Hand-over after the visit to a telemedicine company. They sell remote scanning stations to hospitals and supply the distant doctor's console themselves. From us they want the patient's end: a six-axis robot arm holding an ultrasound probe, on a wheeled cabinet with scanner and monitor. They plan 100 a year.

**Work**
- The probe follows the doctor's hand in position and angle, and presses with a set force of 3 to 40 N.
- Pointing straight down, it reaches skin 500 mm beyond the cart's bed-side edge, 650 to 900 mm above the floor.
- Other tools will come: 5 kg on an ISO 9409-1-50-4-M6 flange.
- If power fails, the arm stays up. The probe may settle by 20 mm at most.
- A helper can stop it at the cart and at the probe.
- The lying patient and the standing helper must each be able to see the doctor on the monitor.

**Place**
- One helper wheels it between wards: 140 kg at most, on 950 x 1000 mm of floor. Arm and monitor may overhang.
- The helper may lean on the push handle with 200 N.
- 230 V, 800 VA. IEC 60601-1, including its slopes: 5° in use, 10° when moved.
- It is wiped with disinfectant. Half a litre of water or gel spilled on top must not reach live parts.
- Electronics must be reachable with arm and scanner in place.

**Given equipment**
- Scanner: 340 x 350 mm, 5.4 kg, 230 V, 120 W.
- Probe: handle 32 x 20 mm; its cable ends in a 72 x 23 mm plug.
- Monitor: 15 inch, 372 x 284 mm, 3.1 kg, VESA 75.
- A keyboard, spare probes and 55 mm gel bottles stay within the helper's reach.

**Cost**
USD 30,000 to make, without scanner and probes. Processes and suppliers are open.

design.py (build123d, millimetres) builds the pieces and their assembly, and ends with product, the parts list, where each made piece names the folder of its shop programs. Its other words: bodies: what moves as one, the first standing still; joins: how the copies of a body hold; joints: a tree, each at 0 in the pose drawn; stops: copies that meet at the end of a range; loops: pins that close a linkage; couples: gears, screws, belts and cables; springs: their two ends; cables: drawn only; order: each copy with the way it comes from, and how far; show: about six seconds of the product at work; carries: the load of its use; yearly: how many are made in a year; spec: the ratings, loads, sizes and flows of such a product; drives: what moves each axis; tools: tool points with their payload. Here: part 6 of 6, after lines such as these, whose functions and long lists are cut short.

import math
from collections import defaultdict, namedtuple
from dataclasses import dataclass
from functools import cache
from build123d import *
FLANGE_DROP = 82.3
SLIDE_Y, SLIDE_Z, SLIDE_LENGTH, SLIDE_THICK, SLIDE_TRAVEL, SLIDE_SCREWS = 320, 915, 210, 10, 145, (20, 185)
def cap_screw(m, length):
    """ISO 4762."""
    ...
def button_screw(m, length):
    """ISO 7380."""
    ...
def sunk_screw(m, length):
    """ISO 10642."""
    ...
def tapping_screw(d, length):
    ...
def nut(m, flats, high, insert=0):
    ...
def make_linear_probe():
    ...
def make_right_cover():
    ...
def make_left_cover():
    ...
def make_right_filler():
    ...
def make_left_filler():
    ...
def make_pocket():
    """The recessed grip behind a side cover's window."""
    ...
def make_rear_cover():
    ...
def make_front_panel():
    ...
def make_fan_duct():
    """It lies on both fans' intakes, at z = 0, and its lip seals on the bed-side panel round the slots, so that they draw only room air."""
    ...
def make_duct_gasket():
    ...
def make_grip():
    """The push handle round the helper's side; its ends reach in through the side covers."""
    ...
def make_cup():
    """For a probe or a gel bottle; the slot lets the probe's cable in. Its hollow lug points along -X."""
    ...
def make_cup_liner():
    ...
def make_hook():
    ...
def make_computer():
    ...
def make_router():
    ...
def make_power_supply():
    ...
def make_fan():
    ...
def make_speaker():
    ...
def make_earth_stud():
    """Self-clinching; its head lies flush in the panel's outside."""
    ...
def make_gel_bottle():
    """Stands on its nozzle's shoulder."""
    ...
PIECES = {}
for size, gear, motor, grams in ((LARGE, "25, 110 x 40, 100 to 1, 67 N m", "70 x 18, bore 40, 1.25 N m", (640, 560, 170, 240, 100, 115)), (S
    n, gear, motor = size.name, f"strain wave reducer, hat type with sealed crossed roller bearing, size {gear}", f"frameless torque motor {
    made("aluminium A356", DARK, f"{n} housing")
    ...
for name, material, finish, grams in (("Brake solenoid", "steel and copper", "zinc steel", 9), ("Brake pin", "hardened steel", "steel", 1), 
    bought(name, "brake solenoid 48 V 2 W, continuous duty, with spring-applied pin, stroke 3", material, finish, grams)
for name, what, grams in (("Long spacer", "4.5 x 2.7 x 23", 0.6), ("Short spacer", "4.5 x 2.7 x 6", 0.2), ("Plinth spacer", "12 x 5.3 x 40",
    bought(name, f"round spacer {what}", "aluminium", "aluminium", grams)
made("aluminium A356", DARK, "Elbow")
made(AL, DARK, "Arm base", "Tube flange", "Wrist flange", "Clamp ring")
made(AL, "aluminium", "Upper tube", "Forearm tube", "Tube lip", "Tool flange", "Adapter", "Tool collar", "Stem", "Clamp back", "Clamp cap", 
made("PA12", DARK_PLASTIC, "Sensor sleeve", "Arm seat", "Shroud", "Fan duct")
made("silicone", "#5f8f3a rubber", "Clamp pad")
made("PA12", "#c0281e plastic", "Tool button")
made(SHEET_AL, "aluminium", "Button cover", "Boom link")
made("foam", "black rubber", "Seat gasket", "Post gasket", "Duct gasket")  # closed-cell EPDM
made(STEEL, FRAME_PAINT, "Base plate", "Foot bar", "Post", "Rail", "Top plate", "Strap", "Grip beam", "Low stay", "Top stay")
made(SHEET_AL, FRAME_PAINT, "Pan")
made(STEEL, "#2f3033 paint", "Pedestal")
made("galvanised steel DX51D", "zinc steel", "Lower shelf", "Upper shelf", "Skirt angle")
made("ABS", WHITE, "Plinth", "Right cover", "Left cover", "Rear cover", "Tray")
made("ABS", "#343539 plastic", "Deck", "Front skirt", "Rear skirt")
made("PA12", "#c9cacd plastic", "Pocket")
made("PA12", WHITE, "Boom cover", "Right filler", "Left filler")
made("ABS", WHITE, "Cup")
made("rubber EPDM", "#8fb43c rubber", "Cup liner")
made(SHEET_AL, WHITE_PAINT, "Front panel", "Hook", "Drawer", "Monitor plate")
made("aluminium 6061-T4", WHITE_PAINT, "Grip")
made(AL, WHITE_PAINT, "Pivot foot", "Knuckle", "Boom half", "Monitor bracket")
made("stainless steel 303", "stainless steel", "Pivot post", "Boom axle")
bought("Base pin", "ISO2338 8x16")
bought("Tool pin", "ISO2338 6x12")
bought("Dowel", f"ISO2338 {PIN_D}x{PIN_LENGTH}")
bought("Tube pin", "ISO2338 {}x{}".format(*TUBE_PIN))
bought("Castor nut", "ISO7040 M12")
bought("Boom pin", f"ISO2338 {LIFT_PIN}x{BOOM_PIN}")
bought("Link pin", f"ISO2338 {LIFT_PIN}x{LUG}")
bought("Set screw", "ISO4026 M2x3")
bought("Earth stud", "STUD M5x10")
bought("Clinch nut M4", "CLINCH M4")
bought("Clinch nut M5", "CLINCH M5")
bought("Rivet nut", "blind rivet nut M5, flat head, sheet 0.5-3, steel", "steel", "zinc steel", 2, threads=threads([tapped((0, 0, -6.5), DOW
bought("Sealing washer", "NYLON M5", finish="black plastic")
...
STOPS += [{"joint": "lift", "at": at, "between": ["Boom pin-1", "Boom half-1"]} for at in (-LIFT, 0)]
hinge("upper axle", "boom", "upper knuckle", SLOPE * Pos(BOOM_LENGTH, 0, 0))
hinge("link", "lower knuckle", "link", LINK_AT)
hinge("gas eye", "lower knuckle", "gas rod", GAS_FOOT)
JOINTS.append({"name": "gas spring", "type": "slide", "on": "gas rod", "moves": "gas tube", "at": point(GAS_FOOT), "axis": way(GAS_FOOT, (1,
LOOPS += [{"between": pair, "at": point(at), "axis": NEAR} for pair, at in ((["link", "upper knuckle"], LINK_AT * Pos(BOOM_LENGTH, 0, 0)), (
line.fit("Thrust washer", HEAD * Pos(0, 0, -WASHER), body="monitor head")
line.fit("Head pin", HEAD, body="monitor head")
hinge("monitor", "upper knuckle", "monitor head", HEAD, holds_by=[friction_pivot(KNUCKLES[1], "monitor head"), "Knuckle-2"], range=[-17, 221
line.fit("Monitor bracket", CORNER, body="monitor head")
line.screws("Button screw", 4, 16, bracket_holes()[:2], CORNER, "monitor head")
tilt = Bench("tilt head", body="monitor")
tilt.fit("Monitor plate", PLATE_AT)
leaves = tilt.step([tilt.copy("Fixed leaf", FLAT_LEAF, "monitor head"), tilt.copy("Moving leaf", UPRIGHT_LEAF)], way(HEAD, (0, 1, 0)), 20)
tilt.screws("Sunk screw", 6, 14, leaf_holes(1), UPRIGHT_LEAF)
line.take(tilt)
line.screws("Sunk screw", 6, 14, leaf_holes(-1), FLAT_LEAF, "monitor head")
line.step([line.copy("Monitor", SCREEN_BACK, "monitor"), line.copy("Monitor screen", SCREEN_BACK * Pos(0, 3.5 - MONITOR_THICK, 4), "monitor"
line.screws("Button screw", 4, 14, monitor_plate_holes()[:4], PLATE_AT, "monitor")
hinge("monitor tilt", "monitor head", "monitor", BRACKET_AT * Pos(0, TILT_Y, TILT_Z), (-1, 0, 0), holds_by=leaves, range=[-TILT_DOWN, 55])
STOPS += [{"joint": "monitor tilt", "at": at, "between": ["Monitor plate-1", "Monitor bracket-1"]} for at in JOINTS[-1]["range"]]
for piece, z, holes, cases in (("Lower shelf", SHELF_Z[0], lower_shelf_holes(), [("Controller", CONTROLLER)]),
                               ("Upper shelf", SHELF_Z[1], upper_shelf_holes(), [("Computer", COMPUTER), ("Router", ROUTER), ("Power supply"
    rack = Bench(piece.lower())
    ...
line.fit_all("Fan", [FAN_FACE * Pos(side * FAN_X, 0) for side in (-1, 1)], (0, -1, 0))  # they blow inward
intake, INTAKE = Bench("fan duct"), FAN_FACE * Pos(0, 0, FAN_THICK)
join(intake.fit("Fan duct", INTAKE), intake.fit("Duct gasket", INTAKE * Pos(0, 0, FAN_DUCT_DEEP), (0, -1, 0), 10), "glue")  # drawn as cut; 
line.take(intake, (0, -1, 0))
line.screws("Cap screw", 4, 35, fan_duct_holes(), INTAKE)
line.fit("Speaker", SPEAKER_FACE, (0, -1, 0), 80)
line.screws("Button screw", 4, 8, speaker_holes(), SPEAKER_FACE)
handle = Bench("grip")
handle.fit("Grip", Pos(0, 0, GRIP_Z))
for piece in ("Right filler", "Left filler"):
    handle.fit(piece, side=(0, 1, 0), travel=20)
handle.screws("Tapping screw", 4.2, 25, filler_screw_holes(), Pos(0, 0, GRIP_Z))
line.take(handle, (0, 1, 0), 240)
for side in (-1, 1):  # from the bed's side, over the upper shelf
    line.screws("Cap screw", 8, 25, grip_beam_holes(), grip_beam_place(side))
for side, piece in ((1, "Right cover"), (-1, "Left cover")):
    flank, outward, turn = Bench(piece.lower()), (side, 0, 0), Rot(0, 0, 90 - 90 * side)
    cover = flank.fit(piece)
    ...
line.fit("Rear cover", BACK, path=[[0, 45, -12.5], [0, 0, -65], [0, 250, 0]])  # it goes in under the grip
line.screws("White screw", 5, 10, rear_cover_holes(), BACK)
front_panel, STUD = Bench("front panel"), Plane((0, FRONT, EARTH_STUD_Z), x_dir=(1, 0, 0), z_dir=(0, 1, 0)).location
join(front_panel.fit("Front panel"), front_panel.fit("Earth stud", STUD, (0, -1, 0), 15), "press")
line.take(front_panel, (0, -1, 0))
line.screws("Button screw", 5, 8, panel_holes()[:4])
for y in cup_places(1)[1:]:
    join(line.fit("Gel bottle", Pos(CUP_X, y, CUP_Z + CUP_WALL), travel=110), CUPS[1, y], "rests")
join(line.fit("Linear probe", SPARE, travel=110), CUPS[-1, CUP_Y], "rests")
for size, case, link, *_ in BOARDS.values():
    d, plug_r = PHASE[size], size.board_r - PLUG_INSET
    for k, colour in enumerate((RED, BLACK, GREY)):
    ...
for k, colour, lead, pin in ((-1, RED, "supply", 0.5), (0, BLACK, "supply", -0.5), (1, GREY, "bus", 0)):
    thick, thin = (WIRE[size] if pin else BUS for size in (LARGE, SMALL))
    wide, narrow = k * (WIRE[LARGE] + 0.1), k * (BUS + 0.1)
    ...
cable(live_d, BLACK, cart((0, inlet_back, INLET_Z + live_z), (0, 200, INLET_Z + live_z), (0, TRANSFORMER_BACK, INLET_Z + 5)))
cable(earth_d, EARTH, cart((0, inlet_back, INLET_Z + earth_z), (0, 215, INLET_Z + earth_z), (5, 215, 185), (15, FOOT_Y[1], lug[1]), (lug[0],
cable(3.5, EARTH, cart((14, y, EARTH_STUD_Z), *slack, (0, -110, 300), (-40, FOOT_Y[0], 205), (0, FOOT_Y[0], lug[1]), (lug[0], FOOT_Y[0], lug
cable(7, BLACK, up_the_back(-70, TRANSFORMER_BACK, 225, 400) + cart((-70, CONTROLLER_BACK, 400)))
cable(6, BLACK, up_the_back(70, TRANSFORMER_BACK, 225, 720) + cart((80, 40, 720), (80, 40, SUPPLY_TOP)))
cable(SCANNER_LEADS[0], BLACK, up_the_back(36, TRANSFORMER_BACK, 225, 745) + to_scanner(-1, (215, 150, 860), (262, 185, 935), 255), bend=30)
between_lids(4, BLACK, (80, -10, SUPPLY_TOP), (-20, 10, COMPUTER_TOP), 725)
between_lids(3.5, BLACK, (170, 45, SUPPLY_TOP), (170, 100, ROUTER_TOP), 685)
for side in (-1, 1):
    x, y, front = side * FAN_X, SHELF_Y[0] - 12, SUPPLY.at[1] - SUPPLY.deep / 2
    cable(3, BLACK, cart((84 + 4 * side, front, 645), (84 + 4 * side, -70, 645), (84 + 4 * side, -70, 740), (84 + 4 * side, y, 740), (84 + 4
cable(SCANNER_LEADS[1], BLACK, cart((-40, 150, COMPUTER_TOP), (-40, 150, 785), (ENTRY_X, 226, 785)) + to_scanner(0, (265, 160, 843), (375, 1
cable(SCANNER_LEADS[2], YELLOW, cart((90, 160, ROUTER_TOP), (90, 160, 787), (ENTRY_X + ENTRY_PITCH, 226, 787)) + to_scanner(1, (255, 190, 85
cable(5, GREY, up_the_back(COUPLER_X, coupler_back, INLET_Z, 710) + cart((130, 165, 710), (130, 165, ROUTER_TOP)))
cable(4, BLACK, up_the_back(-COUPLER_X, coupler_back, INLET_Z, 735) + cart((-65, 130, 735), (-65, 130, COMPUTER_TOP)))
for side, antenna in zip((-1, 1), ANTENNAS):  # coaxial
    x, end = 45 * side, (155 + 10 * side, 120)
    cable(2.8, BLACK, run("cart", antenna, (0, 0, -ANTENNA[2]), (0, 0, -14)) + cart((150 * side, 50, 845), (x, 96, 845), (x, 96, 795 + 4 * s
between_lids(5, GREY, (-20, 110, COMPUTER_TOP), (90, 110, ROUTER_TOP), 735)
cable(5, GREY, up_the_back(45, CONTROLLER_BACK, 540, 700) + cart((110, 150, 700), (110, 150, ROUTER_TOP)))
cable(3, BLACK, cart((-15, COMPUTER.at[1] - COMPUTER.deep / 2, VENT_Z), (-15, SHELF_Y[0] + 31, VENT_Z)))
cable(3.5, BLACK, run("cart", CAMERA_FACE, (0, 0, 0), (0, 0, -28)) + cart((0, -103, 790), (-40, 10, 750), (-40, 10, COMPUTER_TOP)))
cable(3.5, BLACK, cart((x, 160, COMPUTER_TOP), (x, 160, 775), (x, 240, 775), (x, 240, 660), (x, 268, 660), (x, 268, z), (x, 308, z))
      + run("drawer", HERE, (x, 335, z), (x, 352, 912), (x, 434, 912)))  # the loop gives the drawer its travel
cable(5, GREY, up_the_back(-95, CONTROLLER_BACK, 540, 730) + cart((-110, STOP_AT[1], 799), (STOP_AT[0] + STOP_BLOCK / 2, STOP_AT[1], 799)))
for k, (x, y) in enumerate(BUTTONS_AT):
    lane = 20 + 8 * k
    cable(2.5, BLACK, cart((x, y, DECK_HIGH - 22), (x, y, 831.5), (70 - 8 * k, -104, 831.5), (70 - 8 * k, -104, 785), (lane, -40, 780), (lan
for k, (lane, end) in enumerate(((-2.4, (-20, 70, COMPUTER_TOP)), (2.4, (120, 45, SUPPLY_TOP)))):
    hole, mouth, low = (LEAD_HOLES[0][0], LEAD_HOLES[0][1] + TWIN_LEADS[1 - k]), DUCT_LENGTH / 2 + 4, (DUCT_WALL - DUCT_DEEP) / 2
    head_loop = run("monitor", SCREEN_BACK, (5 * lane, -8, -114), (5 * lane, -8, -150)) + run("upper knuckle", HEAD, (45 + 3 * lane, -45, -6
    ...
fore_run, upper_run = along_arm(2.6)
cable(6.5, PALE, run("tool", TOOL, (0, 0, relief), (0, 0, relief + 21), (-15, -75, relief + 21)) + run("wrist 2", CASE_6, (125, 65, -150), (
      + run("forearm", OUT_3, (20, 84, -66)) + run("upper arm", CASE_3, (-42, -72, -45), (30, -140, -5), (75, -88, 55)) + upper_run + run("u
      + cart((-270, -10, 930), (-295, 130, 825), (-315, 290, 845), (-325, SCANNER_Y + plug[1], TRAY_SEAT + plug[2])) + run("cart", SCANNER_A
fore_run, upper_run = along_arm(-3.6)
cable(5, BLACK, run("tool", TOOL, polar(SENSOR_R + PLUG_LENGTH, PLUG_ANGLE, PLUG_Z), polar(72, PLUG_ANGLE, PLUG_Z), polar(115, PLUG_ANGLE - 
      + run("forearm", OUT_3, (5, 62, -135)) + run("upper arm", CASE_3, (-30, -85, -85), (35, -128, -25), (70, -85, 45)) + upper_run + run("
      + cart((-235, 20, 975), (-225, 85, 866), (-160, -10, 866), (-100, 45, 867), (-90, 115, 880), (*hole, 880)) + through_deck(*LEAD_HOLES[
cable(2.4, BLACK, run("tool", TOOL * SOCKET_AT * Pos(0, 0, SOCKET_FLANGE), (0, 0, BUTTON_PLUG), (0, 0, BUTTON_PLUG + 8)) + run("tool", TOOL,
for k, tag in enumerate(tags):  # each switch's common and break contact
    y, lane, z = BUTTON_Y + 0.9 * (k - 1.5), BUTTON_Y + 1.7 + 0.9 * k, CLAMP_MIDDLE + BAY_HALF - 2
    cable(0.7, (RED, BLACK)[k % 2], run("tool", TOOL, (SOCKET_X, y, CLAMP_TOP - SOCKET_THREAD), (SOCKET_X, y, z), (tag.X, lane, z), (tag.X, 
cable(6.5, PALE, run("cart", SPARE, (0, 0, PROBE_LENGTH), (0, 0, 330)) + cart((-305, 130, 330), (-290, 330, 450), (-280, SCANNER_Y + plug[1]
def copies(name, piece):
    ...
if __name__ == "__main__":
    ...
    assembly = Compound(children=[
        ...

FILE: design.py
        *copies("Computer", make_computer()),  # Computer
        *copies("Router", make_router()),  # Router
        *copies("Power supply", make_power_supply()),  # Power supply
        *copies("Fan", make_fan()),  # Fan
        *copies("Fan duct", make_fan_duct()),  # Fan duct
        *copies("Duct gasket", make_duct_gasket()),  # Duct gasket
        *copies("Speaker", make_speaker()),  # Speaker
        *copies("Right cover", make_right_cover()),  # Right cover
        *copies("Pocket", make_pocket()),  # Pocket
        *copies("Hook", make_hook()),  # Hook
        *copies("Cup", make_cup()),  # Cup
        *copies("Cup liner", make_cup_liner()),  # Cup liner
        *copies("Left cover", make_left_cover()),  # Left cover
        *copies("Grip", make_grip()),  # Grip
        *copies("Right filler", make_right_filler()),  # Right filler
        *copies("Left filler", make_left_filler()),  # Left filler
        *copies("Rear cover", make_rear_cover()),  # Rear cover
        *copies("Front panel", make_front_panel()),  # Front panel
        *copies("Earth stud", make_earth_stud()),  # Earth stud
        *copies("Nut M5", nut(5, 8, 4.7)),  # Nut M5
        *copies("Gel bottle", make_gel_bottle()),  # Gel bottle
        *copies("Linear probe", make_linear_probe()),  # Linear probe
        *copies("Button screw M5x12", button_screw(5, 12)),  # Button screw M5x12
        *copies("Cap screw M5x55", cap_screw(5, 55)),  # Cap screw M5x55
        *copies("Cap screw M8x20", cap_screw(8, 20)),  # Cap screw M8x20
        *copies("Button screw M5x8", button_screw(5, 8)),  # Button screw M5x8
        *copies("Cap screw M8x25", cap_screw(8, 25)),  # Cap screw M8x25
        *copies("Cap screw M10x25", cap_screw(10, 25)),  # Cap screw M10x25
        *copies("Button screw M5x16", button_screw(5, 16)),  # Button screw M5x16
        *copies("Sunk screw M3x10", sunk_screw(3, 10)),  # Sunk screw M3x10
        *copies("Button screw M5x25", button_screw(5, 25)),  # Button screw M5x25
        *copies("Sunk screw M3x8", sunk_screw(3, 8)),  # Sunk screw M3x8
        *copies("Cap screw M4x40", cap_screw(4, 40)),  # Cap screw M4x40
        *copies("Cap screw M4x14", cap_screw(4, 14)),  # Cap screw M4x14
        *copies("Cap screw M2x6", cap_screw(2, 6)),  # Cap screw M2x6
        *copies("Cap screw M2x4", cap_screw(2, 4)),  # Cap screw M2x4
        *copies("Cap screw M2.5x35", cap_screw(2.5, 35)),  # Cap screw M2.5x35
        *copies("Cap screw M3x12", cap_screw(3, 12)),  # Cap screw M3x12
        *copies("Sunk screw M4x10", sunk_screw(4, 10)),  # Sunk screw M4x10
        *copies("Sunk screw M4x14", sunk_screw(4, 14)),  # Sunk screw M4x14
        *copies("Cap screw M4x16", cap_screw(4, 16)),  # Cap screw M4x16
        *copies("Cap screw M3x25", cap_screw(3, 25)),  # Cap screw M3x25
        *copies("Cap screw M3x10", cap_screw(3, 10)),  # Cap screw M3x10
        *copies("Cap screw M2.5x12", cap_screw(2.5, 12)),  # Cap screw M2.5x12
        *copies("Sunk screw M6x16", sunk_screw(6, 16)),  # Sunk screw M6x16
        *copies("Cap screw M4x20", cap_screw(4, 20)),  # Cap screw M4x20
        *copies("Cap screw M4x65", cap_screw(4, 65)),  # Cap screw M4x65
        *copies("Cap screw M5x20", cap_screw(5, 20)),  # Cap screw M5x20
        *copies("Button screw M4x6", button_screw(4, 6)),  # Button screw M4x6
        *copies("Button screw M3x6", button_screw(3, 6)),  # Button screw M3x6
        *copies("Button screw M4x8", button_screw(4, 8)),  # Button screw M4x8
        *copies("Button screw M5x10", button_screw(5, 10)),  # Button screw M5x10
        *copies("Button screw M4x14", button_screw(4, 14)),  # Button screw M4x14
        *copies("Button screw M6x12", button_screw(6, 12)),  # Button screw M6x12
        *copies("Button screw M4x16", button_screw(4, 16)),  # Button screw M4x16
        *copies("Sunk screw M6x14", sunk_screw(6, 14)),  # Sunk screw M6x14
        *copies("Cap screw M4x35", cap_screw(4, 35)),  # Cap screw M4x35
        *copies("Button screw M4x12", button_screw(4, 12)),  # Button screw M4x12
        *copies("Tapping screw 4.2x13", tapping_screw(4.2, 13)),  # Tapping screw 4.2x13
        *copies("Tapping screw 4.2x25", tapping_screw(4.2, 25)),  # Tapping screw 4.2x25
        *copies("Cap screw M2x10", cap_screw(2, 10)),  # Cap screw M2x10
        *copies("White screw M6x12", button_screw(6, 12)),  # White screw M6x12
        *copies("White screw M5x10", button_screw(5, 10)),  # White screw M5x10
    ])

product = {
    "name": "Remote ultrasound robot, patient-side cart",
    "yearly": 100,

    "pieces": PIECES,
    "bodies": BODIES,
    "joins": JOINS,
    "joints": JOINTS,
    "loops": LOOPS,
    "couples": COUPLES,
    "stops": STOPS,
    "springs": SPRINGS,
    "drives": DRIVES,
    "tools": [{"on": "Tool flange-1", "at": point(TOOL, (0, 0, -FLANGE_DROP)), "payload_kg": 5}],
    # Supply: 230 V mains, 800 VA -> inlet with switch and fuse (T5A) -> isolation transformer with filter and fuses (3-core 1.5 mm2).
    #   Earth: from the inlet to its own screw on the frame, and from the frame to the front panel's stud.
    #   230 V isolated: controller, 12 V supply, scanner (3-core leads up the back).
    #   48 V 12 A, from the controller: the six drive boards in a chain (red and black). To the elbow 1.5 mm2 on XT30 plugs (15 A), which pass the 13 mm
    #   inner tubes; beyond it, behind a 6.3 A fuse on the elbow's board, 0.5 mm2 on two-way Pico-Lock plugs (6.5 A), which pass the 8.6 mm tubes.
    #   Beside them a grey lead on three-way SH plugs: the RS-485 pair, and the brakes' own 48 V (fused at 0.5 A, through the safety board's two relays).
    #   Each board: its motor (three phases, 13 A peak in 1 mm2 on an MR30 plug of 15 A; at the wrist 5.5 A in 0.5 mm2 on a Pico-Lock; the current is read
    #   both ways), its brake solenoid (from the brakes' line, by a low-side switch), its optical and its absolute encoder (5 V from the board's regulator).
    #   24 V 2 A, from the controller: force sensor (black outside cable), stop button and deck buttons. The two channels of the stop button, and of the
    #   button on the probe holder, whose four cores run in the sensor's cable, make the safety board open both 48 V lines; it latches
    #   them open until a deck button resets it. No motor can feed the brakes' line, so the springs set the brake pins whatever the boards do.
    #   12 V 12 A, from the power supply: computer, router, monitor, two fans.
    #   Computer: camera, keyboard, speaker, the scanner's and the monitor's video, the USB socket in the skirt (for the room's camera).
    #   Router: two antennas under the deck, the network socket in the skirt, computer, controller, scanner (yellow). Scanner: the two probes (pale cables).
    #   Air: two fans draw about 70 m3/h of room air through the front panel's slots and a sealed duct, and blow it over the controller; 200 W warm it by 9 K.
    #   It leaves through the upper vents and the base plate.
    "cables": CABLES,
    "carries": [{"on": ["Tray-1"], "newtons": 150}, {"on": ["Drawer-1"], "newtons": 50}, {"on": ["Grip-1"], "newtons": 200}],  # a helper who leans on them
    "order": line.steps,
    "show": [
        {"move": {"shoulder": 14, "elbow": 6, "wrist 1": 20, "wrist 2": 13, "boom": 25, "lift": -30, "monitor": 10, "monitor tilt": -15}, "seconds": 1},
        {"move": {"base": -35, "wrist 3": 60, "drawer": SLIDE_TRAVEL}, "seconds": 1.2},
        {"move": {"shoulder": -10, "elbow": 22, "wrist 1": 12}, "seconds": 1.2},
        {"move": {"base": 40, "wrist 2": -15, "wrist 3": -60}, "seconds": 1.8},
        {"move": {"base": 0, "shoulder": 0, "elbow": 0, "wrist 1": 0, "wrist 2": 0, "wrist 3": 0, "drawer": 0, "boom": 0, "lift": 0, "monitor": 0, "monitor tilt": 0}, "seconds": 1.2},
    ],
    "spec": {"grams": 120000, "volts": 230, "watts": 800, "mates": [["Tool flange-1", "PCD 50"], ["Monitor plate-1", "VESA 75"]]},
}
